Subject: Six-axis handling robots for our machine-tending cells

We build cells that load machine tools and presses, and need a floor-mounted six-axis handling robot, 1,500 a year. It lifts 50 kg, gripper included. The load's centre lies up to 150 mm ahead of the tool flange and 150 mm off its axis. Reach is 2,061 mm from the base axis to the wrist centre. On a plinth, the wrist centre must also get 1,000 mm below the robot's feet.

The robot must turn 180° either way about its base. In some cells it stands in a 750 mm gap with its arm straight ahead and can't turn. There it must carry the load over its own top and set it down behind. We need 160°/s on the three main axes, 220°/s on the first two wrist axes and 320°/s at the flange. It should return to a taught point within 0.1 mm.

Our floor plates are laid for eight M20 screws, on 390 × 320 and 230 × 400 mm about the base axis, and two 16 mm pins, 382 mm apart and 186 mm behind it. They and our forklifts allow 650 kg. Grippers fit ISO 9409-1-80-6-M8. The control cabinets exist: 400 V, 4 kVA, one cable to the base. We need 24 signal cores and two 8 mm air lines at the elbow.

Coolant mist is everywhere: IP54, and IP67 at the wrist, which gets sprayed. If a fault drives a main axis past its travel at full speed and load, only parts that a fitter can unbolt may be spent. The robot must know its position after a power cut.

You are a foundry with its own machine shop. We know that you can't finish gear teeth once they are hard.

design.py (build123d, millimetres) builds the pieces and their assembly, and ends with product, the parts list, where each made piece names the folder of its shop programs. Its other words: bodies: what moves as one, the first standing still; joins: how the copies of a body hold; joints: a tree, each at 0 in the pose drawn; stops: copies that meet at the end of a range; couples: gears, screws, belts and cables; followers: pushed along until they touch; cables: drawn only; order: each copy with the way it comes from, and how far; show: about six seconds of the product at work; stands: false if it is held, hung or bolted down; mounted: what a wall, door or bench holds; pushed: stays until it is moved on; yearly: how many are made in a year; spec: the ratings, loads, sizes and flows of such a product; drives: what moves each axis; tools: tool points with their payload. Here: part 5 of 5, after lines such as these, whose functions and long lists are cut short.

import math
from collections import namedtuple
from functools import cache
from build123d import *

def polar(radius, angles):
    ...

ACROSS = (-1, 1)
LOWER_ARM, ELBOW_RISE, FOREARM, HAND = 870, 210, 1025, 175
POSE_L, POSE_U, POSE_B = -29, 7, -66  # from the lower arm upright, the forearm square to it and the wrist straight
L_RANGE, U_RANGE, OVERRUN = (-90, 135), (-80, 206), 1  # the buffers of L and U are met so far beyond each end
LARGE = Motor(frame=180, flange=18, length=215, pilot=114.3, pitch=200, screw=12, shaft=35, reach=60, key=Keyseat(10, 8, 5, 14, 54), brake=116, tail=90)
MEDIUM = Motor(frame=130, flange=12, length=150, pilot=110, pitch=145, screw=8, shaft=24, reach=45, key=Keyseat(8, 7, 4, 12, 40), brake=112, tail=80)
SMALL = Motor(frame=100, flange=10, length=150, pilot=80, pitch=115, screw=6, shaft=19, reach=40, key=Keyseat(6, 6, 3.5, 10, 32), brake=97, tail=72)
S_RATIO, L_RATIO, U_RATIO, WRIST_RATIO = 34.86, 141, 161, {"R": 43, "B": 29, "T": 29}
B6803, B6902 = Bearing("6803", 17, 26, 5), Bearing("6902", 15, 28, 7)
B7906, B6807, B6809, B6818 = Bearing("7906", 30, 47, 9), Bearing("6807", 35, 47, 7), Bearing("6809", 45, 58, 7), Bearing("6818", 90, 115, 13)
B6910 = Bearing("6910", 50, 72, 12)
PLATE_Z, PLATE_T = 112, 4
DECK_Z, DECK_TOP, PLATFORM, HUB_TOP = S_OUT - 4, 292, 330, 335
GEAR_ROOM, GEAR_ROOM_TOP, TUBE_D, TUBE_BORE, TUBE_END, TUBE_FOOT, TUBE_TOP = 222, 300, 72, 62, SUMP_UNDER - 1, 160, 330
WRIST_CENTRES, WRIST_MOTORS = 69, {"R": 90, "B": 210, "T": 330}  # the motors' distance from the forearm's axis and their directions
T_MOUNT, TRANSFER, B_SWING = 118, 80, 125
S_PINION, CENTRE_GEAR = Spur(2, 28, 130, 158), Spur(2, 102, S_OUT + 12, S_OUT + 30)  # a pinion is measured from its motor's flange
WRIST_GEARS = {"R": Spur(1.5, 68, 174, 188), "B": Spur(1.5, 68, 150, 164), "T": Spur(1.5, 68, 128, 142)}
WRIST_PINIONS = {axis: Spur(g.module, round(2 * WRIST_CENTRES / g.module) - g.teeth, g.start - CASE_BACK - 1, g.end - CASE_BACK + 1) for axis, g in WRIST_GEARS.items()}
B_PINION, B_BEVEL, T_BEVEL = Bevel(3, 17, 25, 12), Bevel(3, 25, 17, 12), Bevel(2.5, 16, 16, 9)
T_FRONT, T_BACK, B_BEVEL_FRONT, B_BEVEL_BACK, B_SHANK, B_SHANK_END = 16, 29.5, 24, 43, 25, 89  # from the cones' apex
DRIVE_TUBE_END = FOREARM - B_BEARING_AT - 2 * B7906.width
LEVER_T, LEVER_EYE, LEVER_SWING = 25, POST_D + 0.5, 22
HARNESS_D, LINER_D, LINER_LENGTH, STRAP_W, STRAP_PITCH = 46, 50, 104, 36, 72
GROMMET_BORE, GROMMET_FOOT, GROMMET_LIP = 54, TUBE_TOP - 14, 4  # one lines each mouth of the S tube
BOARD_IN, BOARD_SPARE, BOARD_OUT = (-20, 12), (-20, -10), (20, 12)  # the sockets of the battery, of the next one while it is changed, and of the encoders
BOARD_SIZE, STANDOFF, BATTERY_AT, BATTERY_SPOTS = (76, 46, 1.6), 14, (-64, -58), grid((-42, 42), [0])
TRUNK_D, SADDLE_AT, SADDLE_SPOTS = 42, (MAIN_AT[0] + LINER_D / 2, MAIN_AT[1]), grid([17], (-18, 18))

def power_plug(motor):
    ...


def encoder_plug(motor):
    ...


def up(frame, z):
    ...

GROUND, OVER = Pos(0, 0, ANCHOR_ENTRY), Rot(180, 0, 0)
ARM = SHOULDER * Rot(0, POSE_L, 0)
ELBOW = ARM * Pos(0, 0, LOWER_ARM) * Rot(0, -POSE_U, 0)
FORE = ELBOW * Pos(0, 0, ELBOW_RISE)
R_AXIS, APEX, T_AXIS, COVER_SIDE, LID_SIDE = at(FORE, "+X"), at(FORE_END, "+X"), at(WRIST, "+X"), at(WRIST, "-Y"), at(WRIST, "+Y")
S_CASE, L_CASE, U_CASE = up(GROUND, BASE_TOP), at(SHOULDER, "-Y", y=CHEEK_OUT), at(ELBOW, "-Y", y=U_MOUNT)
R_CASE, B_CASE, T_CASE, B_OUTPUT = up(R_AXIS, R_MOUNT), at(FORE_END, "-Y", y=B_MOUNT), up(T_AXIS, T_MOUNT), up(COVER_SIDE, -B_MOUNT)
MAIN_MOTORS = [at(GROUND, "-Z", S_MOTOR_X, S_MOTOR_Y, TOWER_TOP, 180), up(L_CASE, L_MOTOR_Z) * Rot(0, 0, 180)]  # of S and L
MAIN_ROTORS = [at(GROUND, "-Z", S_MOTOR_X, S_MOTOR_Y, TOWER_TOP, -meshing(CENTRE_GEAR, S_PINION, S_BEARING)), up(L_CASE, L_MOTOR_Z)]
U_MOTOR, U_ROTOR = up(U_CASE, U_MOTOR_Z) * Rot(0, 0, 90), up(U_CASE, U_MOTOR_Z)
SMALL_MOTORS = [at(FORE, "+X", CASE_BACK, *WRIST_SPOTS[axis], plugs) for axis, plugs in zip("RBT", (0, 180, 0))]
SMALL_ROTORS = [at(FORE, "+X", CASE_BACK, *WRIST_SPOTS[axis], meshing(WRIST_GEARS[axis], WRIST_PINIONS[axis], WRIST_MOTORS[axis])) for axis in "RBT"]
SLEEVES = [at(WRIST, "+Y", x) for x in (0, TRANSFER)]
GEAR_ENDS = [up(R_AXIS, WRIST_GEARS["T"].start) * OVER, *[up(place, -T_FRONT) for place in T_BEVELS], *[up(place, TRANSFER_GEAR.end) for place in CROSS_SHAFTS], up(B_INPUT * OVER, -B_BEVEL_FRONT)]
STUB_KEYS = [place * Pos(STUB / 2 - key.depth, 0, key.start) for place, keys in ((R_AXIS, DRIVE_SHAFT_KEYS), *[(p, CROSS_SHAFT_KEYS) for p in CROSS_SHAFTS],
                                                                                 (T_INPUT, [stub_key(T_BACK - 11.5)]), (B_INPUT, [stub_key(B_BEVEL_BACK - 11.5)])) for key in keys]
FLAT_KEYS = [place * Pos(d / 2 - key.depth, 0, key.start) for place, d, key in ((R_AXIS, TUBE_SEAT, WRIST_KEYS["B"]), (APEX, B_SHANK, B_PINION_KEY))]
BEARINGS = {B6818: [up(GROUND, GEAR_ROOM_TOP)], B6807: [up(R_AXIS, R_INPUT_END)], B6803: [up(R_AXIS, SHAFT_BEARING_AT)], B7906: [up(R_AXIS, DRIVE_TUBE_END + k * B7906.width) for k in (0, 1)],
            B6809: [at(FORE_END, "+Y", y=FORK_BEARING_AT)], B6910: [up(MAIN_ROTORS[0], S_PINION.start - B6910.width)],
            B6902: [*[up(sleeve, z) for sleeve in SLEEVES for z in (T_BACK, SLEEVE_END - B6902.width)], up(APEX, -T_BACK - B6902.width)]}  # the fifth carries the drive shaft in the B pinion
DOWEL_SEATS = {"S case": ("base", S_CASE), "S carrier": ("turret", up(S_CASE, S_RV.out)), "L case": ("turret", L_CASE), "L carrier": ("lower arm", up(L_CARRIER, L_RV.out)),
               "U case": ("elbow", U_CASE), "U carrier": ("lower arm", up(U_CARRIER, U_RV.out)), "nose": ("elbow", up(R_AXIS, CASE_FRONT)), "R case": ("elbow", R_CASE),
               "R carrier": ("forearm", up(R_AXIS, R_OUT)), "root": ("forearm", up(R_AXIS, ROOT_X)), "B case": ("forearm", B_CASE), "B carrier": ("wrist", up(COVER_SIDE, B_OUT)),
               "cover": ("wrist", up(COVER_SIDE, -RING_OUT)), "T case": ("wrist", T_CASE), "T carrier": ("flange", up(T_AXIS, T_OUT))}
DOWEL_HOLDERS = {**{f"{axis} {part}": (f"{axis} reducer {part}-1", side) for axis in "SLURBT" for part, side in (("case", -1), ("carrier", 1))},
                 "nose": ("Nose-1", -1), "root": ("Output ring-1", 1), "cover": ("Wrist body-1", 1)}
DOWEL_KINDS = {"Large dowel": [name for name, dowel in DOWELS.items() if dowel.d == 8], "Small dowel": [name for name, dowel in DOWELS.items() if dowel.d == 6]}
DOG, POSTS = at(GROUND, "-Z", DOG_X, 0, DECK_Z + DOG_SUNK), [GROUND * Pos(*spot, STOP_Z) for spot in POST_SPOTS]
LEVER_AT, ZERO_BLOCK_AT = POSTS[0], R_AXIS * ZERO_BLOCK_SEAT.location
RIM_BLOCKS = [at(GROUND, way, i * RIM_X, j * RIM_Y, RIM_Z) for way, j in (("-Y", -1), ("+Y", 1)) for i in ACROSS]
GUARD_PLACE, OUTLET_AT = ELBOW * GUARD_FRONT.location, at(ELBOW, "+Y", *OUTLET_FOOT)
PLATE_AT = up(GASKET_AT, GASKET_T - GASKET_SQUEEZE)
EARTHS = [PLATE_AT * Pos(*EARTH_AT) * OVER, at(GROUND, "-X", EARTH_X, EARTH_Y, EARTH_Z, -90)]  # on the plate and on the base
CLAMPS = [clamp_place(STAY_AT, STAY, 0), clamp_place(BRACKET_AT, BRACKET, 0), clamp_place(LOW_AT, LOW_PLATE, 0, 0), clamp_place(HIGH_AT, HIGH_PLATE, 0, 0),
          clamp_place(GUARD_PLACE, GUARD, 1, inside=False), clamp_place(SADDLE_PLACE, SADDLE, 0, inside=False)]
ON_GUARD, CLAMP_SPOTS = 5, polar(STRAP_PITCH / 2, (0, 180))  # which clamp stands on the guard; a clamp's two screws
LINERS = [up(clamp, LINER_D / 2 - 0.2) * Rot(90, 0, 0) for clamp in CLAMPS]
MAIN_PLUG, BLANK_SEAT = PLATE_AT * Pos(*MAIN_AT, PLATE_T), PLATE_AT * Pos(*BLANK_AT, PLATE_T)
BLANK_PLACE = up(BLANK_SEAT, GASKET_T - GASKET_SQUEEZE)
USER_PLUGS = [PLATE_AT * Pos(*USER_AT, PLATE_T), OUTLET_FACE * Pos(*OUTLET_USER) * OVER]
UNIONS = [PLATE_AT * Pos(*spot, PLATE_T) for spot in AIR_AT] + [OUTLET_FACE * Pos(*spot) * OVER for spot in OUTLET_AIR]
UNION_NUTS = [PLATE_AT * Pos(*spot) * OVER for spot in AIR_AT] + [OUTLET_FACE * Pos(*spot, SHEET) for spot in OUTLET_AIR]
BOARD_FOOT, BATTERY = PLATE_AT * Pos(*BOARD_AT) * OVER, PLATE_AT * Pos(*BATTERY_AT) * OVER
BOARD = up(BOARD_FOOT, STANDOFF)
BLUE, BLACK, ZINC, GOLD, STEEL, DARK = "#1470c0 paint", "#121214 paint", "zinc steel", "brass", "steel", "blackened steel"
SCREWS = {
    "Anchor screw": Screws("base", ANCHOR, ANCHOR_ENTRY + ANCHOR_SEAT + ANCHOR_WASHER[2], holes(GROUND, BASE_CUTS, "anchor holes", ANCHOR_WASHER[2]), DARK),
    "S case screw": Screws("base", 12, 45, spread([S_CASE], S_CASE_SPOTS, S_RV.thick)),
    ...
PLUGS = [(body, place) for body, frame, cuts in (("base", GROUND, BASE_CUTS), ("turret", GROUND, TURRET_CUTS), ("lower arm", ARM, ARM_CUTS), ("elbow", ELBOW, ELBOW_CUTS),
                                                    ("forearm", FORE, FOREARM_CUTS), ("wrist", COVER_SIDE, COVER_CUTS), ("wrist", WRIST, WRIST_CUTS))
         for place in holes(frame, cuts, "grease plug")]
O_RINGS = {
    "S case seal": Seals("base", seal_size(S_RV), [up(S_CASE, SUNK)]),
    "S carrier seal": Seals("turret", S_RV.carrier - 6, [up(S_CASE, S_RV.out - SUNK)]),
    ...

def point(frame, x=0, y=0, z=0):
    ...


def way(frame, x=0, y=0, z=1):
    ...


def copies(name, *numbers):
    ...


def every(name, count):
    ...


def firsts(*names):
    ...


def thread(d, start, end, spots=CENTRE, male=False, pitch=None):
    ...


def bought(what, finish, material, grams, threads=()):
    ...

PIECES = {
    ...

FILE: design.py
    "Harness grommet": bought("open cable grommet, 54 bore for a 62 hole", "black rubber", "rubber CR", 28),
    "Clamp liner": bought("slit rubber sleeve 46 x 2, 104 long", "black rubber", "rubber CR", 40),
    "Saddle liner": bought("slit rubber sleeve 42 x 4, 104 long", "black rubber", "rubber CR", 80),
    "Main connector": bought("heavy-duty rectangular connector, 500 V 35 A, power and encoder inserts, with its flange gasket", "#8d9094 paint", "aluminium A380", 380),
    "User connector": bought("circular flange connector, 24 poles and earth, 24 V 3 A, with its flange gasket", ZINC, "aluminium A380", 55),
    "Air union": bought("bulkhead union M14x1 for 8 mm tube", "nickel", "brass C360", 42, thread(14, 0, -22, male=True)),
    "Union nut": bought("lock nut M14x1", "nickel", "brass C360", 6, thread(14, 0, 5)),
    "Standoff": bought("hexagon spacer M3 x 14, male and female", "nickel", "brass C360", 3, thread(3, 0, -PLATE_T, male=True) + thread(3, STANDOFF, STANDOFF - 7)),
    "Battery pack": bought("lithium battery pack 3.6 V, two AA cells in a case, with resettable fuse, lead and plug", "black plastic", "ABS", 48),
    "Battery board": bought("circuit board 76 x 46 x 1.6 with two battery sockets, each behind a diode of low drop, and a socket for the encoders", "green plastic", "FR4", 13),
}


def motor_parts(name, k=1):
    return copies(f"{name} bearing", 2 * k - 1, 2 * k) + [f"{name} {part}-{k}" for part in ("frame", "stator", "brake", "encoder", "rotor")]


def carrier_parts(axis):
    return [f"{axis} reducer carrier-1", *every(f"{axis} main bearing", 2), *every(f"{axis} reducer crank", 3 if axis in "SLU" else 0), *every(f"{axis} cycloid disc", 2)]


def compact_parts(axis):
    return [f"{axis} reducer case-1", *carrier_parts(axis), f"{axis} reducer input-1"]


def dowel_in(joint):
    return next(f"{kind}-{names.index(joint) + 1}" for kind, names in DOWEL_KINDS.items() if joint in names)


def inner(bearing, *numbers):
    return copies(f"Bearing {bearing.name} inner ring", *numbers or [1])


def outer(bearing, *numbers):
    return copies(f"Bearing {bearing.name} outer ring", *numbers or [1])


def liner_in(k):
    return f"Clamp liner-{k}" if k < len(CLAMPS) else "Saddle liner-1"


def clamp_screws(k):
    """Their name and their two numbers."""
    pair = k - (k > ON_GUARD)
    return ("Guard clamp screw", 1, 2) if k == ON_GUARD else ("Clamp screw", 2 * pair - 1, 2 * pair)


def clamp_parts(k):
    return [f"Harness clamp-{k}", liner_in(k), *copies(*clamp_screws(k)), *copies("Lock nut", 2 * k - 1, 2 * k)]


def gear_end(k):
    return [f"Gear washer-{k}", f"Gear screw-{k}"]


def cross_shaft_parts(k):
    return [f"Cross shaft-{k}", f"Transfer gear-{k}", f"T bevel gear-{k + 1}", f"Gear shim-{k + 1}", *inner(B6902, 2 * k - 1, 2 * k), *copies("Key", 2 * k + 1, 2 * k + 2), *gear_end(k + 2), *gear_end(k + 5)]


# The wrist's drives pass through R and B, so a shaft's turn is the sum of two or three joints'. A couple has one driver: the bodies named "with R" and "with B"
# carry the further shares. They are no links of the robot, but the rolling parts of that shaft's bearings, which do turn between its speed and its housing's
BODIES = {
    "base": firsts("Base"),
    "stop lever": firsts("Stop lever"),
    "turret": [*firsts("Turret", "Cable tube", "Stop dog", "Turret bracket", "Harness stay", "L reducer case", "Buffer", "Buffer screw"), *every("Harness grommet", 2), *every("Rim block", 4), *carrier_parts("S"), *outer(B6818), *outer(B6910),
               *motor_parts("Main motor", 1)[:-1], *motor_parts("Main motor", 2)[:-1], *clamp_parts(1), *clamp_parts(2)],
    "S input": [*firsts("S reducer input", "Centre gear"), *inner(B6818)],
    "S rotor": firsts("Main motor rotor", "S pinion") + inner(B6910),
    "L rotor": ["Main motor rotor-2", "L reducer input-1"],
    "lower arm": [*firsts("Lower arm", "Lower harness plate", "Upper harness plate"), "Buffer-2", "Buffer screw-2", *carrier_parts("L"), *carrier_parts("U"), *clamp_parts(3), *clamp_parts(4)],
    "elbow": [*firsts("Elbow housing", "Elbow guard", "Outlet plate", "Nose", "Zero block", "U reducer case", "R reducer case"), *every("Elbow buffer", 2), *every("Nose washer", 8), "User connector-2", *copies("Air union", 4, 5),
              *copies("Union nut", 4, 5), *motor_parts("Elbow motor")[:-1], *motor_parts("Wrist motor", 1)[:-1], *motor_parts("Wrist motor", 2)[1:-1], *motor_parts("Wrist motor", 3)[2:-1], *clamp_parts(5)],
    "U rotor": firsts("Elbow motor rotor", "U reducer input"),
    "R input": [*firsts("R reducer input", "R gear", "R circlip", "Tube lip seal"), *outer(B6807)],
    "R rotor": firsts("Wrist motor rotor", "R pinion"),
    "forearm": [*firsts("Forearm", "Output ring", "B reducer case", "End cap", "Lip seal", "Pinion lip seal", "Pinion circlip", "Fork snap ring", "Input lip seal"), *carrier_parts("R"),
                *every("Root washer", 12), *every("Bearing shim", 2), *outer(B7906, 1, 2), *outer(B6809)],
    "B input": [*firsts("B reducer input", "B bevel gear"), "Gear shim-5", "Key-8", *gear_end(8)],
    "drive tube": [*firsts("Drive tube", "B bevel pinion", "B gear", "Tube circlip", "Shaft lip seal", "Shaft spring", "Spring seat"), *every("Flat key", 2), *inner(B7906, 1, 2),
                   *inner(B6807), *outer(B6803), "Bearing 6902 bare outer ring-1"],
    "B rotor with R": ["Wrist motor bearing-3"],
    "B rotor": ["Wrist motor rotor-2", "B pinion-1"],
    "wrist": [*firsts("Wrist body", "Wrist cover", "Gear lid", "Lid gasket", "T reducer case"), *carrier_parts("B"), *every("Bearing sleeve", 2), *inner(B6809), *outer(B6902, 1, 2, 3, 4)],
    "flange": ["Tool flange-1", *carrier_parts("T")],
    "T input": ["T reducer input-1", "T bevel gear-4", "Gear shim-4", "Key-7", *gear_end(5)],
    "outer cross shaft": cross_shaft_parts(2),
    "inner cross shaft": cross_shaft_parts(1),
    "drive shaft with B": firsts("Bearing 6902 cage"),
    "drive shaft": [*firsts("Drive shaft", "T gear", "T bevel gear", "Gear shim"), *copies("Key", 1, 2), *inner(B6803), *inner(B6902, 5), *gear_end(1), *gear_end(2)],
    "T rotor with B": ["Wrist motor bearing-6"],
    "T rotor with R": ["Wrist motor bearing-5"],
    "T rotor": ["Wrist motor rotor-3", "T pinion-1"],
}
for name, row in {**SCREWS, **O_RINGS}.items():
    if row.body:
        BODIES[row.body] += every(name, len(row.places))
for number, (body, _) in enumerate(PLUGS, 1):
    BODIES[body].append(f"Grease plug-{number}")
for name, (body, _) in DOWEL_SEATS.items():
    BODIES[body].append(dowel_in(name))


def hinge(name, on, moves, frame, limits=None, pose=0):
    return {"name": name, "type": "hinge", "on": on, "moves": moves, "at": point(frame), "axis": way(frame), **({"range": [v - pose for v in limits]} if limits else {})}


def spins(body, on, frame):
    return hinge(body, on, body, frame)


def geared(follows, drive, ratio, *between, **more):
    return {"follows": follows, "drive": drive, "ratio": ratio, "between": list(between), **more}


def drive(joint, motor, k, rated, peak, speed, **more):
    return {"joint": joint, "by": [f"{motor} stator-{k}", f"{motor} rotor-{k}"], "rated": rated, "peak": peak, "speed": speed, "brake": True, **more}


SPUR_RATIO = {axis: -WRIST_GEARS[axis].teeth / WRIST_PINIONS[axis].teeth for axis in "RBT"}

JOINTS = [
    hinge("S", "base", "turret", S_CASE, (-180, 180)),
    hinge("L", "turret", "lower arm", L_CASE * OVER, L_RANGE, POSE_L),
    hinge("U", "lower arm", "elbow", U_CASE, U_RANGE, POSE_U),
    hinge("R", "elbow", "forearm", R_CASE, (-360, 360)),
    hinge("B", "forearm", "wrist", B_CASE, (-B_SWING, B_SWING), POSE_B),
    hinge("T", "wrist", "flange", T_CASE, (-360, 360)),
    hinge("stop lever", "base", "stop lever", LEVER_AT, (-LEVER_SWING, LEVER_SWING)),
    spins("S input", "turret", up(GROUND, GEAR_ROOM_TOP)), spins("S rotor", "turret", MAIN_ROTORS[0] * OVER), spins("L rotor", "turret", MAIN_ROTORS[1] * OVER), spins("U rotor", "elbow", U_ROTOR),
    spins("R input", "elbow", R_CASE), spins("R rotor", "elbow", SMALL_ROTORS[0]),
    spins("B input", "forearm", B_CASE), spins("drive tube", "forearm", up(R_AXIS, DRIVE_TUBE_END)),
    spins("B rotor with R", "elbow", SMALL_ROTORS[1]), spins("B rotor", "B rotor with R", SMALL_ROTORS[1]),
    spins("T input", "wrist", T_CASE), spins("outer cross shaft", "wrist", up(SLEEVES[1], T_BACK)), spins("inner cross shaft", "wrist", up(SLEEVES[0], T_BACK)),
    spins("drive shaft with B", "forearm", up(APEX, -T_BACK)), spins("drive shaft", "drive shaft with B", up(APEX, -T_BACK)),
    spins("T rotor with R", "elbow", SMALL_ROTORS[2]), spins("T rotor with B", "T rotor with R", SMALL_ROTORS[2]), spins("T rotor", "T rotor with B", SMALL_ROTORS[2]),
]
COUPLES = [
    geared("S input", "S", S_RATIO - 1, "S reducer input-1", "S reducer crank-1", unit=True),  # one less, since the motor rides on the carrier
    geared("S rotor", "S input", -CENTRE_GEAR.teeth / S_PINION.teeth, "S pinion-1", "Centre gear-1"),
    geared("L rotor", "L", L_RATIO, "L reducer input-1", "L reducer crank-1", unit=True),
    geared("U rotor", "U", -U_RATIO, "U reducer input-1", "U reducer crank-1", unit=True),
    *[geared(f"{axis} input", axis, -WRIST_RATIO[axis], f"{axis} reducer input-1", f"{axis} reducer carrier-1", unit=True) for axis in "RBT"],
    geared("R rotor", "R input", SPUR_RATIO["R"], "R pinion-1", "R gear-1"),
    geared("drive tube", "B input", B_BEVEL.teeth / B_PINION.teeth, "B bevel pinion-1", "B bevel gear-1"),
    *[geared(follows, by, SPUR_RATIO["B"], "B pinion-1", "B gear-1") for follows, by in (("B rotor with R", "R"), ("B rotor", "drive tube"))],
    geared("outer cross shaft", "T input", -1, "T bevel gear-3", "T bevel gear-4"),
    geared("inner cross shaft", "outer cross shaft", -1, "Transfer gear-1", "Transfer gear-2"),
    *[geared(follows, by, ratio, "T bevel gear-1", "T bevel gear-2") for follows, by, ratio in (("drive shaft with B", "B", -1), ("drive shaft", "inner cross shaft", 1))],
    *[geared(follows, by, SPUR_RATIO["T"], "T pinion-1", "T gear-1") for follows, by in (("T rotor with R", "R"), ("T rotor with B", "drive shaft with B"), ("T rotor", "drive shaft"))],
]
# Of each bearing one ring is pressed, and the other slides in its seat
PRESSED_RINGS = [(*inner(B6818), "Centre gear-1"), (*inner(B6910), "S pinion-1"), (*inner(B6807), "Drive tube-1"), (*inner(B6803), "Drive shaft-1"),
                 *[(name, "B bevel pinion-1") for name in inner(B7906, 1, 2) + firsts("Bearing 6902 bare outer ring")], (*outer(B6809), "Forearm-1"), *[(*inner(B6902, n), f"Cross shaft-{(n + 1) // 2}") for n in (1, 2, 3, 4)]]
JOINS = [
    *[[*pair, "press"] for pair in PRESSED_RINGS],
    *[[pin, "Base-1", "press"] for pin in every("Locating pin", 2)], *[[dowel_in(joint), holder, "press"] for joint, (holder, _) in DOWEL_HOLDERS.items()],
    ["Drive tube-1", "B bevel pinion-1", "press"], ["R gear-1", "R reducer input-1", "press"],
    *[[grommet, "Cable tube-1", "press"] for grommet in every("Harness grommet", 2)], ["End cap-1", "Forearm-1", "press"], ["Floor lip seal-1", "Base-1", "press"],
    ["Lip seal-1", "Forearm-1", "press"], ["Pinion lip seal-1", "Forearm-1", "press"], ["Tube lip seal-1", "R reducer input-1", "press"], ["Shaft lip seal-1", "Drive tube-1", "press"],
    ["Input lip seal-1", "R reducer carrier-1", "press"],
    *[[f"Stop sleeve-{k}", f"Stop post-{k}", "press"] for k in (1, 2)],
    ["Union plug-1", "Air union-1", "press"],  # the collet of the push-in union grips it
    *[[f"Harness clamp-{k}", liner_in(k), "clamp"] for k in range(1, len(CLAMPS) + 1)],
]


# ---------------------------------------------------------------- order of assembly
def put(names, frame=None, travel=0, **more):
    """Comes down the frame's z, or up it if the travel is negative."""
    moves = {"from": way(frame, z=math.copysign(1, travel)), "travel": abs(travel)} if frame is not None else {}
    return {"put": [names] if isinstance(names, str) else names, **moves, **more}


def screwed(name, *numbers):
    row = SCREWS[name]
    return put(copies(name, *numbers) or every(name, len(row.places)), row.places[numbers[0] - 1 if numbers else 0], row.length + 40)


def from_both_sides(joint, back):
    """Washers and screws round the forearm come in from the side, and then go back along it."""
    places = SCREWS[f"{joint} screw"].places
    return [put([f"{joint} {part}-{k}" for k, place in enumerate(places, 1) if place.position.Y * side > 0], path=[way(FORE, back, 0, 0), way(FORE, 0, side * 180, 0)])
            for part in ("washer", "screw") for side in ACROSS]


def dowelled(joint):
    """The press's nose is slotted for the head, and so sets its lands along the bolt circle."""
    return put(dowel_in(joint), DOWEL_SEATS[joint][1], DOWEL_HOLDERS[joint][1] * 20)


def sealed(name, k=1, side=1):
    return put(f"{name}-{k}", O_RINGS[name].places[k - 1], side * 150)


def bearing_in(bearing, travel, k=1):
    return put(inner(bearing, k) + outer(bearing, k), BEARINGS[bearing][k - 1], travel)


def keyed(name, places, k):
    return put(f"{name}-{k}", places[k - 1] * Rot(0, 90, 0), 60)


def closed(k):
    return [put(f"Gear washer-{k}", GEAR_ENDS[k - 1], 80), screwed("Gear screw", k)]


def group(name, *steps):
    return {"group": name, "steps": list(steps)}


def motor_group(axis, name, k, rotor, gear, end_screw):
    """A wrist motor comes in a little off its centre, so that its pinion passes the gears behind its own."""
    aside = [way(rotor, z=-5), way(FORE, 0, *polar(4, [WRIST_MOTORS[axis]])[0]), way(rotor, z=-255)] if axis in WRIST_MOTORS else None
    return [group(f"{axis} motor", put(motor_parts(name, k)), sealed(f"{name} seal", k), put(gear, rotor, 200), screwed(end_screw)),
            put(f"@{axis} motor", path=aside) if aside else put(f"@{axis} motor", rotor, -260)]


def cartridge(k):
    """Gears and bearings are pressed on at the bench, with the shaft's other end on the press's table."""
    return [group(f"cartridge {k}", put(f"Cross shaft-{k}"), bearing_in(B6902, -30, 2 * k - 1), put(f"Gear shim-{k + 1}", SLEEVES[0], -30), keyed("Key", STUB_KEYS, 2 * k + 1),
                  put(f"T bevel gear-{k + 1}", SLEEVES[0], -40), *closed(k + 2), group(f"sleeve {k}", put(f"Bearing sleeve-{k}"), sealed("Sleeve seal", k, -1)), put(f"@sleeve {k}", SLEEVES[0], 80),
                  bearing_in(B6902, 30, 2 * k), keyed("Key", STUB_KEYS, 2 * k + 2), put(f"Transfer gear-{k}", LID_SIDE, 40), *closed(k + 5)), put(f"@cartridge {k}", SLEEVES[0], 120)]


def compact_group(axis, seal, *steps):
    return group(f"{axis} reducer", put(compact_parts(axis)), sealed(f"{axis} case seal", side=-1), sealed(seal), dowelled(f"{axis} case"), dowelled(f"{axis} carrier"), *steps)


def clamped(k):
    return [put(liner_in(k), CLAMPS[k - 1], 60), put(f"Harness clamp-{k}", CLAMPS[k - 1], 60), screwed(*clamp_screws(k)),
            put(copies("Lock nut", 2 * k - 1, 2 * k), CLAMPS[k - 1], -20)]


def buffered(name, k):
    return [put(f"{name}-{k}", SCREWS[f"{name} screw"].places[k - 1], 20), screwed(f"{name} screw", k)]


def plugged(*bodies):
    return [put(f"Grease plug-{k}", place, 12) for k, (body, place) in enumerate(PLUGS, 1) if body in bodies]


# The harness is laid in before its clamps close on it, and the gear rooms are filled, once they are shut, before their plugs go in; neither can be a step here
ORDER = [
    group("base", put("Base-1"), put("Floor lip seal-1", GROUND, 60),
          group("S reducer", put(["S reducer case-1", *carrier_parts("S"), "S reducer input-1"]), sealed("S case seal", side=-1), sealed("S carrier seal"), dowelled("S case"), dowelled("S carrier"),
                put("Centre gear-1", GROUND, 60), screwed("Centre gear screw"), bearing_in(B6818, 40),
                group("cable tube", put("Cable tube-1"), sealed("Cable tube seal", 1, -1), sealed("Cable tube seal", 2)), put("@cable tube", GROUND, 200)),
          put("@S reducer", GROUND, 150), screwed("S case screw"), put("Harness grommet-2", GROUND, -160), put("Floor gasket-1", GROUND, -60), put("Bottom cover-1", GROUND, -60), screwed("Bottom cover screw")),
    put("@base"), put(every("Locating pin", 2), GROUND, 60), put(every("Anchor washer", 8), GROUND, 40), screwed("Anchor screw"),
    put("Stop lever-1", GROUND, 40), put(["Pivot post-1", *every("Stop post", 2)], GROUND, 100), put(every("Stop sleeve", 2), GROUND, 40), screwed("Post screw"),
    group("turret", put("Turret-1"), put("Stop dog-1", DOG, 40), screwed("Dog screw"), put(copies("Rim block", 1, 2), RIM_BLOCKS[0], 30), screwed("Right block screw"),
          put(copies("Rim block", 3, 4), RIM_BLOCKS[2], 30), screwed("Left block screw")),
    put("@turret", GROUND, 200), screwed("S carrier screw"), *buffered("Buffer", 1), put("Harness grommet-1", GROUND, 40),
    put(firsts("Turret bracket", "Harness stay"), GROUND, 40), screwed("Bracket screw"), *clamped(1), *clamped(2),
    group("S pinion", put("S pinion-1"), bearing_in(B6910, -140)), *motor_group("S", "Main motor", 1, MAIN_ROTORS[0], "@S pinion", "S pinion screw"), screwed("S motor screw"),
    group("L reducer", put(["L reducer case-1", *carrier_parts("L")]), sealed("L case seal", side=-1), sealed("L carrier seal"), dowelled("L case"), dowelled("L carrier")),
    put("@L reducer", L_CASE, 200), screwed("L case screw"),
    *motor_group("L", "Main motor", 2, MAIN_ROTORS[1], "L reducer input-1", "L input screw"), screwed("L motor screw"),
    group("lower arm", put("Lower arm-1"), *buffered("Buffer", 2)), put("@lower arm", L_CASE, 250), screwed("Large shoulder screw"), screwed("Small shoulder screw"), *plugged("base", "turret"),
    group("elbow", put("Elbow housing-1"), *buffered("Elbow buffer", 1), *buffered("Elbow buffer", 2),
          group("U reducer", put(["U reducer case-1", *carrier_parts("U")]), sealed("U case seal", side=-1), sealed("U carrier seal"), dowelled("U case"), dowelled("U carrier")),
          put("@U reducer", U_CASE, 120), screwed("U case screw"),
          *motor_group("U", "Elbow motor", 1, U_ROTOR, "U reducer input-1", "U input screw"), screwed("U motor screw")),
    put("@elbow", U_CASE, -250), screwed("Large elbow screw"), screwed("Small elbow screw"),
    group("upper arm", put("Nose-1"), dowelled("nose"), put("Zero block-1", ZERO_BLOCK_AT, 20), screwed("Zero block screw"),
          # while the R gear is pressed on, the reducer's input stands on an anvil that reaches it through the carrier's bore
          compact_group("R", "Ring seal", put("R gear-1", R_AXIS, -60), put("R circlip-1", R_AXIS, -60), put("Tube lip seal-1", R_AXIS, -30), put("Input lip seal-1", R_AXIS, 50)),
          put("@R reducer", R_AXIS, 160), screwed("R case screw"),
          group("output ring", put("Output ring-1"), dowelled("root")), put("@output ring", R_AXIS, 40), screwed("Ring screw"), sealed("Root seal"), sealed("Nose seal", side=-1),
          group("forearm", put("Forearm-1"), bearing_in(B6809, -120), put("Fork snap ring-1", B_CASE, 120),
                put("Bearing shim-1", R_AXIS, 150), bearing_in(B7906, 150, 1), bearing_in(B7906, 150, 2), put("Bearing shim-2", R_AXIS, 150),
                put("Pinion circlip-1", R_AXIS, 150), put("Pinion lip seal-1", R_AXIS, 150),
                group("bevel pinion", put("B bevel pinion-1"), put(inner(B6902, 5) + firsts("Bearing 6902 bare outer ring", "Bearing 6902 cage"), APEX, 30), keyed("Flat key", FLAT_KEYS, 2)),
                put("@bevel pinion", path=[way(FORE, 56, 0, 0), way(FORE, 0, -120, 0)]),
                # the pinion is pushed home through the bore that the end cap later shuts, against a tubular anvil, 35 x 30.5, that comes from the root and bears on the inner rings;
                # it is backed through that bore while the tube is pressed on
                put("Drive tube-1", R_AXIS, -660)),
          put("@forearm", R_AXIS, 260), *from_both_sides("Root", 170),
          # through the same bore the press is backed on the pinion for what goes on the tube, and on the shaft's bare front end for what goes on the shaft
          bearing_in(B6807, -70), keyed("Flat key", FLAT_KEYS, 1), put("B gear-1", R_AXIS, -60), put("Tube circlip-1", R_AXIS, -60),
          put("Drive shaft-1", R_AXIS, -900), put("Spring seat-1", R_AXIS, -50), put("Shaft spring-1", R_AXIS, -50), bearing_in(B6803, -40), put("Shaft lip seal-1", R_AXIS, -40),
          put("Gear shim-1", R_AXIS, 120), put("Key-2", path=[way(FORE, 0, 4, 0), way(FORE, 110, 0, 0)]), put("T bevel gear-1", R_AXIS, 120), *closed(2),
          keyed("Key", STUB_KEYS, 1), put("T gear-1", R_AXIS, -40), *closed(1),
          put("End cap-1", R_AXIS, 40), put("Lip seal-1", LID_SIDE, 40), group("wrist body", put("Wrist body-1"), dowelled("cover")), put("@wrist body", T_AXIS, 220),
          compact_group("B", "Cover seal", put("Gear shim-5", B_CASE, -30), keyed("Key", STUB_KEYS, 8), put("B bevel gear-1", B_CASE, -50), *closed(8)), put("@B reducer", B_CASE, 140), screwed("B case screw"),
          # the inner cartridge centres the wrist in its support bearing before the cover is screwed on
          *cartridge(1), *cartridge(2), screwed("Sleeve screw"),
          put("Wrist cover-1", B_CASE, 50), screwed("Inner cover screw"), screwed("Outer cover screw"),
          put("Lid gasket-1", LID_SIDE, 40), put("Gear lid-1", LID_SIDE, 40), screwed("Lid screw"),
          compact_group("T", "Flange seal", put("Gear shim-4", T_AXIS, -30), keyed("Key", STUB_KEYS, 7), put("T bevel gear-4", T_AXIS, -50), *closed(5)), put("@T reducer", T_AXIS, 90), screwed("T case screw"),
          put("Tool flange-1", T_AXIS, 30), screwed("Flange screw")),
    put("@upper arm", R_AXIS, 160), *from_both_sides("Nose", 46),
    *[step for k, axis in enumerate("RBT", 1) for step in motor_group(axis, "Wrist motor", k, SMALL_ROTORS[k - 1], f"{axis} pinion-1", f"{axis} pinion screw")], screwed("Wrist motor screw"),
    *plugged("lower arm", "elbow", "forearm", "wrist"),
    group("lower plate", put("Lower harness plate-1"), *clamped(3)), put("@lower plate", L_CASE, 60),
    group("upper plate", put("Upper harness plate-1"), *clamped(4)), put("@upper plate", L_CASE, 60), screwed("Harness plate screw"),
    group("guard", put("Elbow guard-1"), *clamped(5)), put("@guard", U_CASE, 60), screwed("Guard screw"),
    put("Outlet plate-1", OUTLET_AT, 60), screwed("Outlet plate screw"),
    put(["User connector-2", *copies("Air union", 4, 5)], USER_PLUGS[1], 40), screwed("Outlet screw"), put(copies("Union nut", 4, 5), UNION_NUTS[3], 30),
    group("connector plate", put("Connector plate-1"), put("Blank gasket-1", PLATE_AT, 50), put([*firsts("Main connector", "User connector", "Fieldbus blank"), *every("Air union", 3)], PLATE_AT, 50),
          screwed("Main connector screw"), screwed("Inlet screw"), screwed("Blank screw"), put([*every("Union nut", 3), *every("Standoff", 4), "Battery pack-1", "Earth lug-1"], PLATE_AT, -40),
          screwed("Battery screw"), screwed("Plate earth screw"), put("Union plug-1", PLATE_AT, 30),
          group("saddle", put("Harness saddle-1"), *clamped(6)), put("@saddle", PLATE_AT, -40), screwed("Saddle screw"), put(copies("Lock nut", 13, 14), PLATE_AT, -20),
          put("Battery board-1", BOARD, 30), screwed("Board screw")),
    put("Earth lug-2", PLATE_AT, 40), screwed("Base earth screw"), put("Plate gasket-1", PLATE_AT, 40), put("@connector plate", PLATE_AT, 200), screwed("Connector plate screw"),
]


# ---------------------------------------------------------------- cables
def cable(d, finish, *stations):
    """Through (body, frame, x, y, z) points; it runs on smoothly at each."""
    spots = [Vector(*point(frame, *where)) for _, frame, *where in stations]
    along = [((b - p).normalized() + (p - a).normalized() if 0 < k < len(spots) - 1 else b - a).normalized()
             for k, (a, p, b) in enumerate(zip(spots[:1] + spots, spots, spots[1:] + spots[-1:]))]
    return {"d": d, "finish": finish, "through": [[body, [round(v, 1) for v in p], [round(v, 3) for v in t]] for (body, *_), p, t in zip(stations, spots, along)]}


def on(body, frame, *spots):
    return [(body, frame, *spot) for spot in spots]


def gripped(body, k, forward):
    return on(body, LINERS[k - 1], *[(0, 0, forward * z * LINER_LENGTH / 2) for z in (-1, 0, 1)])


def bundled(k):
    """The way of one member of the loose bundle round the base's drum and up the S tube; it keeps its place in the bundle's section."""
    spots, across, stations = [Vector(*spot) for spot in LOOP], Vector(0, 1, 0), []
    for before, here, after in zip(spots[:1] + spots, spots, spots[1:] + spots[-1:]):
        along = (after - before).normalized()
        across = (across - along * across.dot(along)).normalized()
        stations.append(("turret" if here.Z > TUBE_END else "base", GROUND, *(here + across * BUNDLE[k][1] + along.cross(across) * BUNDLE[k][2])))
    return stations


def leads(body, motor, place, start, power, signal):
    """A motor's power-and-brake lead and its encoder lead, from where they leave the harness."""
    plug, socket = power_plug(motor), encoder_plug(motor)
    return [cable(round(motor.frame / 13), SHEATH, *start, *power, *on(body, place, plug + Vector(0, 0, -22), plug)),
            cable(6, SHEATH, *start, *signal, *on(body, place, socket + Vector(0, 18, 0), socket))]


SLEEVE_GREY, SHEATH = "#c2bfc2 plastic", "black rubber"
HARNESS_START, TURRET_FORK, ELBOW_FORK = ("turret", GROUND, 0, 0, HUB_TOP + 12), ("turret", GROUND, -50, -8, 455), ("elbow", ELBOW, 70, 150, 352)
# Between the saddle and the turret the leads lie loose, in a loop round the drum. With the run on to the first clamp that gives 1.2 m for the 180 degrees of S,
# and the slack to draw the connector plate out by 0.3 m, which is how the battery is changed.
LOOP = [(-178, -30, 96), (-130, -54, 88), (-34, -124, 80), (76, -116, 88), (136, -22, 94), (132, 44, 78), (110, 78, 60), (72, 88, 46), (34, 76, 44), (6, 50, 56), (-3, 20, 82),
        (0, 0, TUBE_END - 8), (0, 0, 180), (0, 0, 250), (0, 0, GROMMET_FOOT + 6)]
# Diameter, and place in the bundle, which is 50 across: the power leads of S, L and U, those of the wrist, the encoders' leads with the battery's, the user's cable, two air lines, the fieldbus tube
BUNDLE = [(14, 9, 15), (14, 17, 4), (10, -6.5, -18.5), (18, -7, 14), (18, 11.5, -11), (12, 2, 1), (8, 2.5, -20.5), (8, -19, 8.5), (21, -13.5, -5)]
SADDLE_END = Vector(*point(GROUND.inverse() * LINERS[5], z=LINER_LENGTH / 2))
# From the turret on they run in one sleeve, whose end is held in the grommet, and are drawn as one cable from fork to fork
CABLES = [
    cable(TRUNK_D, SHEATH, ("base", MAIN_PLUG, 0, 0, -26), *gripped("base", 6, 1)),
    *[cable(d, SHEATH, ("base", GROUND, *(SADDLE_END + Vector(0, u, v) * 0.6)), *bundled(k)) for k, (d, u, v) in enumerate(BUNDLE[:5])],
    cable(GROMMET_BORE, SLEEVE_GREY, ("turret", GROUND, 0, 0, GROMMET_FOOT), HARNESS_START),
    cable(HARNESS_D, SLEEVE_GREY, HARNESS_START, ("turret", GROUND, -8, 0, 392), TURRET_FORK, ("turret", GROUND, -102, -22, 490), *gripped("turret", 1, -1),
          *on("turret", GROUND, (-288, -76, 394), (-306, -160, 362), (-274, -248, 356)), *gripped("turret", 2, -1), *on("turret", GROUND, (-16, -278, 410), (48, -292, 412), (98, -314, 446), (110, -318, 506)),
          ("lower arm", ARM, -8, -298, 84), *gripped("lower arm", 3, 1), ("lower arm", ARM, -12, -298, 335), *gripped("lower arm", 4, 1),
          *on("lower arm", ARM, (-25, -318, 598), (-52, -318, 687), (-50, -318, 775), (-8, -318, 842)), ("elbow", ELBOW, 70, -318, 26), *gripped("elbow", 5, -1),
          *on("elbow", ELBOW, (272, -290, 158), (274, -232, 194), (246, -182, 238), (200, -162, 286), (162, -124, 332), (148, -60, 363), (148, 60, 364), (126, 126, 366)), ELBOW_FORK),
    *leads("turret", LARGE, MAIN_MOTORS[0], [("turret", GROUND, -150, -30, 486)], on("turret", GROUND, (-190, 10, 560), (-196, 60, 650), (-178, 100, 668)),
           on("turret", GROUND, (-176, 0, 570), (-140, 10, 680), (-80, 120, 712), (-66, 200, 696))),
    *leads("turret", LARGE, MAIN_MOTORS[1], [("turret", GROUND, -2, 0, 356)], on("turret", GROUND, (32, 34, 364), (54, 110, 376), (48, 226, 410), (42, 280, 480), (42, 262, 532)),
           on("turret", GROUND, (30, 28, 382), (70, 116, 392), (116, 206, 402), (142, 238, 430))),
    *leads("elbow", MEDIUM, U_MOTOR, [ELBOW_FORK], on("elbow", ELBOW, (-40, 100, 352), (-132, -6, 316), (-180, -26, 240), (-176, 0, 162), (-130, 100, 104), (-56, 176, 82), (-10, 166, 78)),
           on("elbow", ELBOW, (-40, 108, 338), (-124, 6, 302), (-166, -16, 236), (-164, 8, 150), (-146, 100, 56), (-106, 134, 6))),
    *leads("elbow", SMALL, SMALL_MOTORS[0], [ELBOW_FORK], on("elbow", ELBOW, (-20, 130, 312), (-80, 92, 288)), on("elbow", ELBOW, (0, 100, 352), (-60, 40, 362))),
    *leads("elbow", SMALL, SMALL_MOTORS[1], [ELBOW_FORK], on("elbow", ELBOW, (-60, 120, 270), (-112, 20, 226), (-108, -84, 194)), on("elbow", ELBOW, (-60, 150, 250), (-112, 70, 170), (-104, -20, 108))),
    *leads("elbow", SMALL, SMALL_MOTORS[2], [ELBOW_FORK], on("elbow", ELBOW, (-20, 164, 276), (-84, 146, 206)), on("elbow", ELBOW, (0, 136, 290), (-58, 96, 256))),
    cable(12, SHEATH, ELBOW_FORK, ("elbow", ELBOW, 84, 166, 318), *on("elbow", USER_PLUGS[1], (0, 0, -44), (0, 0, -16))),
    cable(BUNDLE[5][0], SHEATH, *on("base", USER_PLUGS[0], (0, 0, -16), (0, 0, -44)), *on("base", GROUND, (-290, 66, 62), (-232, 10, 80)), *bundled(5)),
    *[cable(8, "#2a6fd0 plastic", ELBOW_FORK, ("elbow", ELBOW, 50, 170, 280), *on("elbow", union, (0, 0, -56), (0, 0, -22))) for union in UNIONS[3:]],
    *[cable(BUNDLE[k][0], "#2a6fd0 plastic", *on("base", union, (0, 0, -22), (0, 0, -66), (14, 0, -140)), *bundled(k)) for k, union in zip((6, 7), UNIONS[1:3])],  # the top union is a plugged spare
    cable(BUNDLE[8][0], "#d8d8d8 plastic", *on("base", BLANK_PLACE, (10, 38, -44)), *on("base", GROUND, (-306, 70, 120), (-244, 28, 106)), *bundled(8)),  # empty, for a fieldbus
    cable(BUNDLE[8][0], "#d8d8d8 plastic", ("elbow", ELBOW, 126, 126, 366), ("elbow", ELBOW, 88, 150, 372)),  # its open end at the elbow
    cable(4, SHEATH, *on("base", BOARD, (*BOARD_OUT, 8), (*BOARD_OUT, 36)), ("base", GROUND, -244, 34, 98), bundled(4)[0]),
    *[cable(2, colour, *on("base", BOARD, (BOARD_IN[0] - pin, BOARD_IN[1], 8), (-30 - pin, 16, 24)), *on("base", BATTERY, (56, -25 - pin, 30), (26 - pin, -28 - pin, 16), (18 - pin, -16, 9)))
      for colour, pin in (("red plastic", 0), ("black plastic", 2.5))],
    *[cable(4, "#7ab51d plastic", *on("base", lug, (17, 0, 3.2), (30, 0, 3.2 + lift)), *on("base", GROUND, *way_), ("base", MAIN_PLUG, 0, 26, -44), ("base", MAIN_PLUG, 0, 26, -26))
      for lug, lift, way_ in ((EARTHS[0], 4, [(-350, 4, 44), (-322, -14, 52)]), (EARTHS[1], -2, [(-340, 42, 82), (-316, 24, 54), (-312, -8, 48)]))],  # earth, from the main connector
]

product = {
    "name": "Six-axis handling robot, 50 kg payload",
    "yearly": 1500,
    "pieces": PIECES,
    "bodies": BODIES,
    "joins": JOINS,
    "joints": JOINTS,
    "couples": COUPLES,
    "followers": [{"joint": "stop lever", "between": firsts("Stop lever", "Stop dog"), "pushed": True}],
    "stops": [{"joint": "stop lever", "at": side * LEVER_SWING, "between": ["Stop lever-1", f"Stop sleeve-{k}"]} for k, side in enumerate(ACROSS, 1)],
    # Each torque is the lesser of what the motor gives through its gearing and what the reducer bears; the amplifiers limit the current to it.
    # Overall ratios 123, 141, 161, 122, 121 and 82: at full speed the motors make 3700, 4180, 4780, 5080, 5030 and 4930 rpm.
    "drives": [drive("S", "Main motor", 1, 1960, 4900, 180), drive("L", "Main motor", 2, 2800, 7000, 178), drive("U", "Elbow motor", 1, 1078, 2695, 178),
               drive("R", "Wrist motor", 1, 310, 825, 250), drive("B", "Wrist motor", 2, 245, 540, 250, **{"with": "R"}), drive("T", "Wrist motor", 3, 170, 340, 360, **{"with": "R"})],
    "tools": [{"on": "Tool flange-1", "at": point(T_AXIS, z=HAND), "payload_kg": 50}],
    # Rails, all from the cabinet through the main connector: six amplifier outputs, three-phase 400 V (S and L 11 A, 30 A peak, on 4 mm2; U 6 A, 17 A peak, on 2.5 mm2;
    # R, B and T 3 A, 9 A peak, on 1.5 mm2), each with an earth core; 24 V 5 A for the six brakes, a pair in each motor's power lead, switched by the cabinet's brake relays;
    # 5 V 1.5 A and a serial pair for the six encoders, in their own leads; 3.6 V from the battery pack through the battery board, which keeps the encoders' counts.
    # The stop buttons of cabinet and pendant open two contactors ahead of the amplifiers and drop the brakes. The user's 24 cores (24 V 3 A) and two air lines end at the elbow.
    "cables": CABLES,
    "order": ORDER,
    "show": [{"move": {"S": -40, "L": 70, "U": -30, "B": 40}, "seconds": 1.6}, {"move": {"T": 90}, "seconds": 0.6}, {"move": {"L": 25, "U": -10, "B": 10}, "seconds": 0.9},
             {"move": {"S": 60, "R": 90, "B": 130, "T": -90}, "seconds": 1.6}, {"move": {"S": 0, "L": 0, "U": 0, "R": 0, "B": 0, "T": 0}, "seconds": 1.5}],
    "stands": False,
    "mounted": ["Base-1", *every("Anchor screw", 8)],
    "spec": {"grams": 570000, "volts": 400, "watts": 4000, "ip": 54, "mates": [["Tool flange-1", "PCD 80"]]},
}
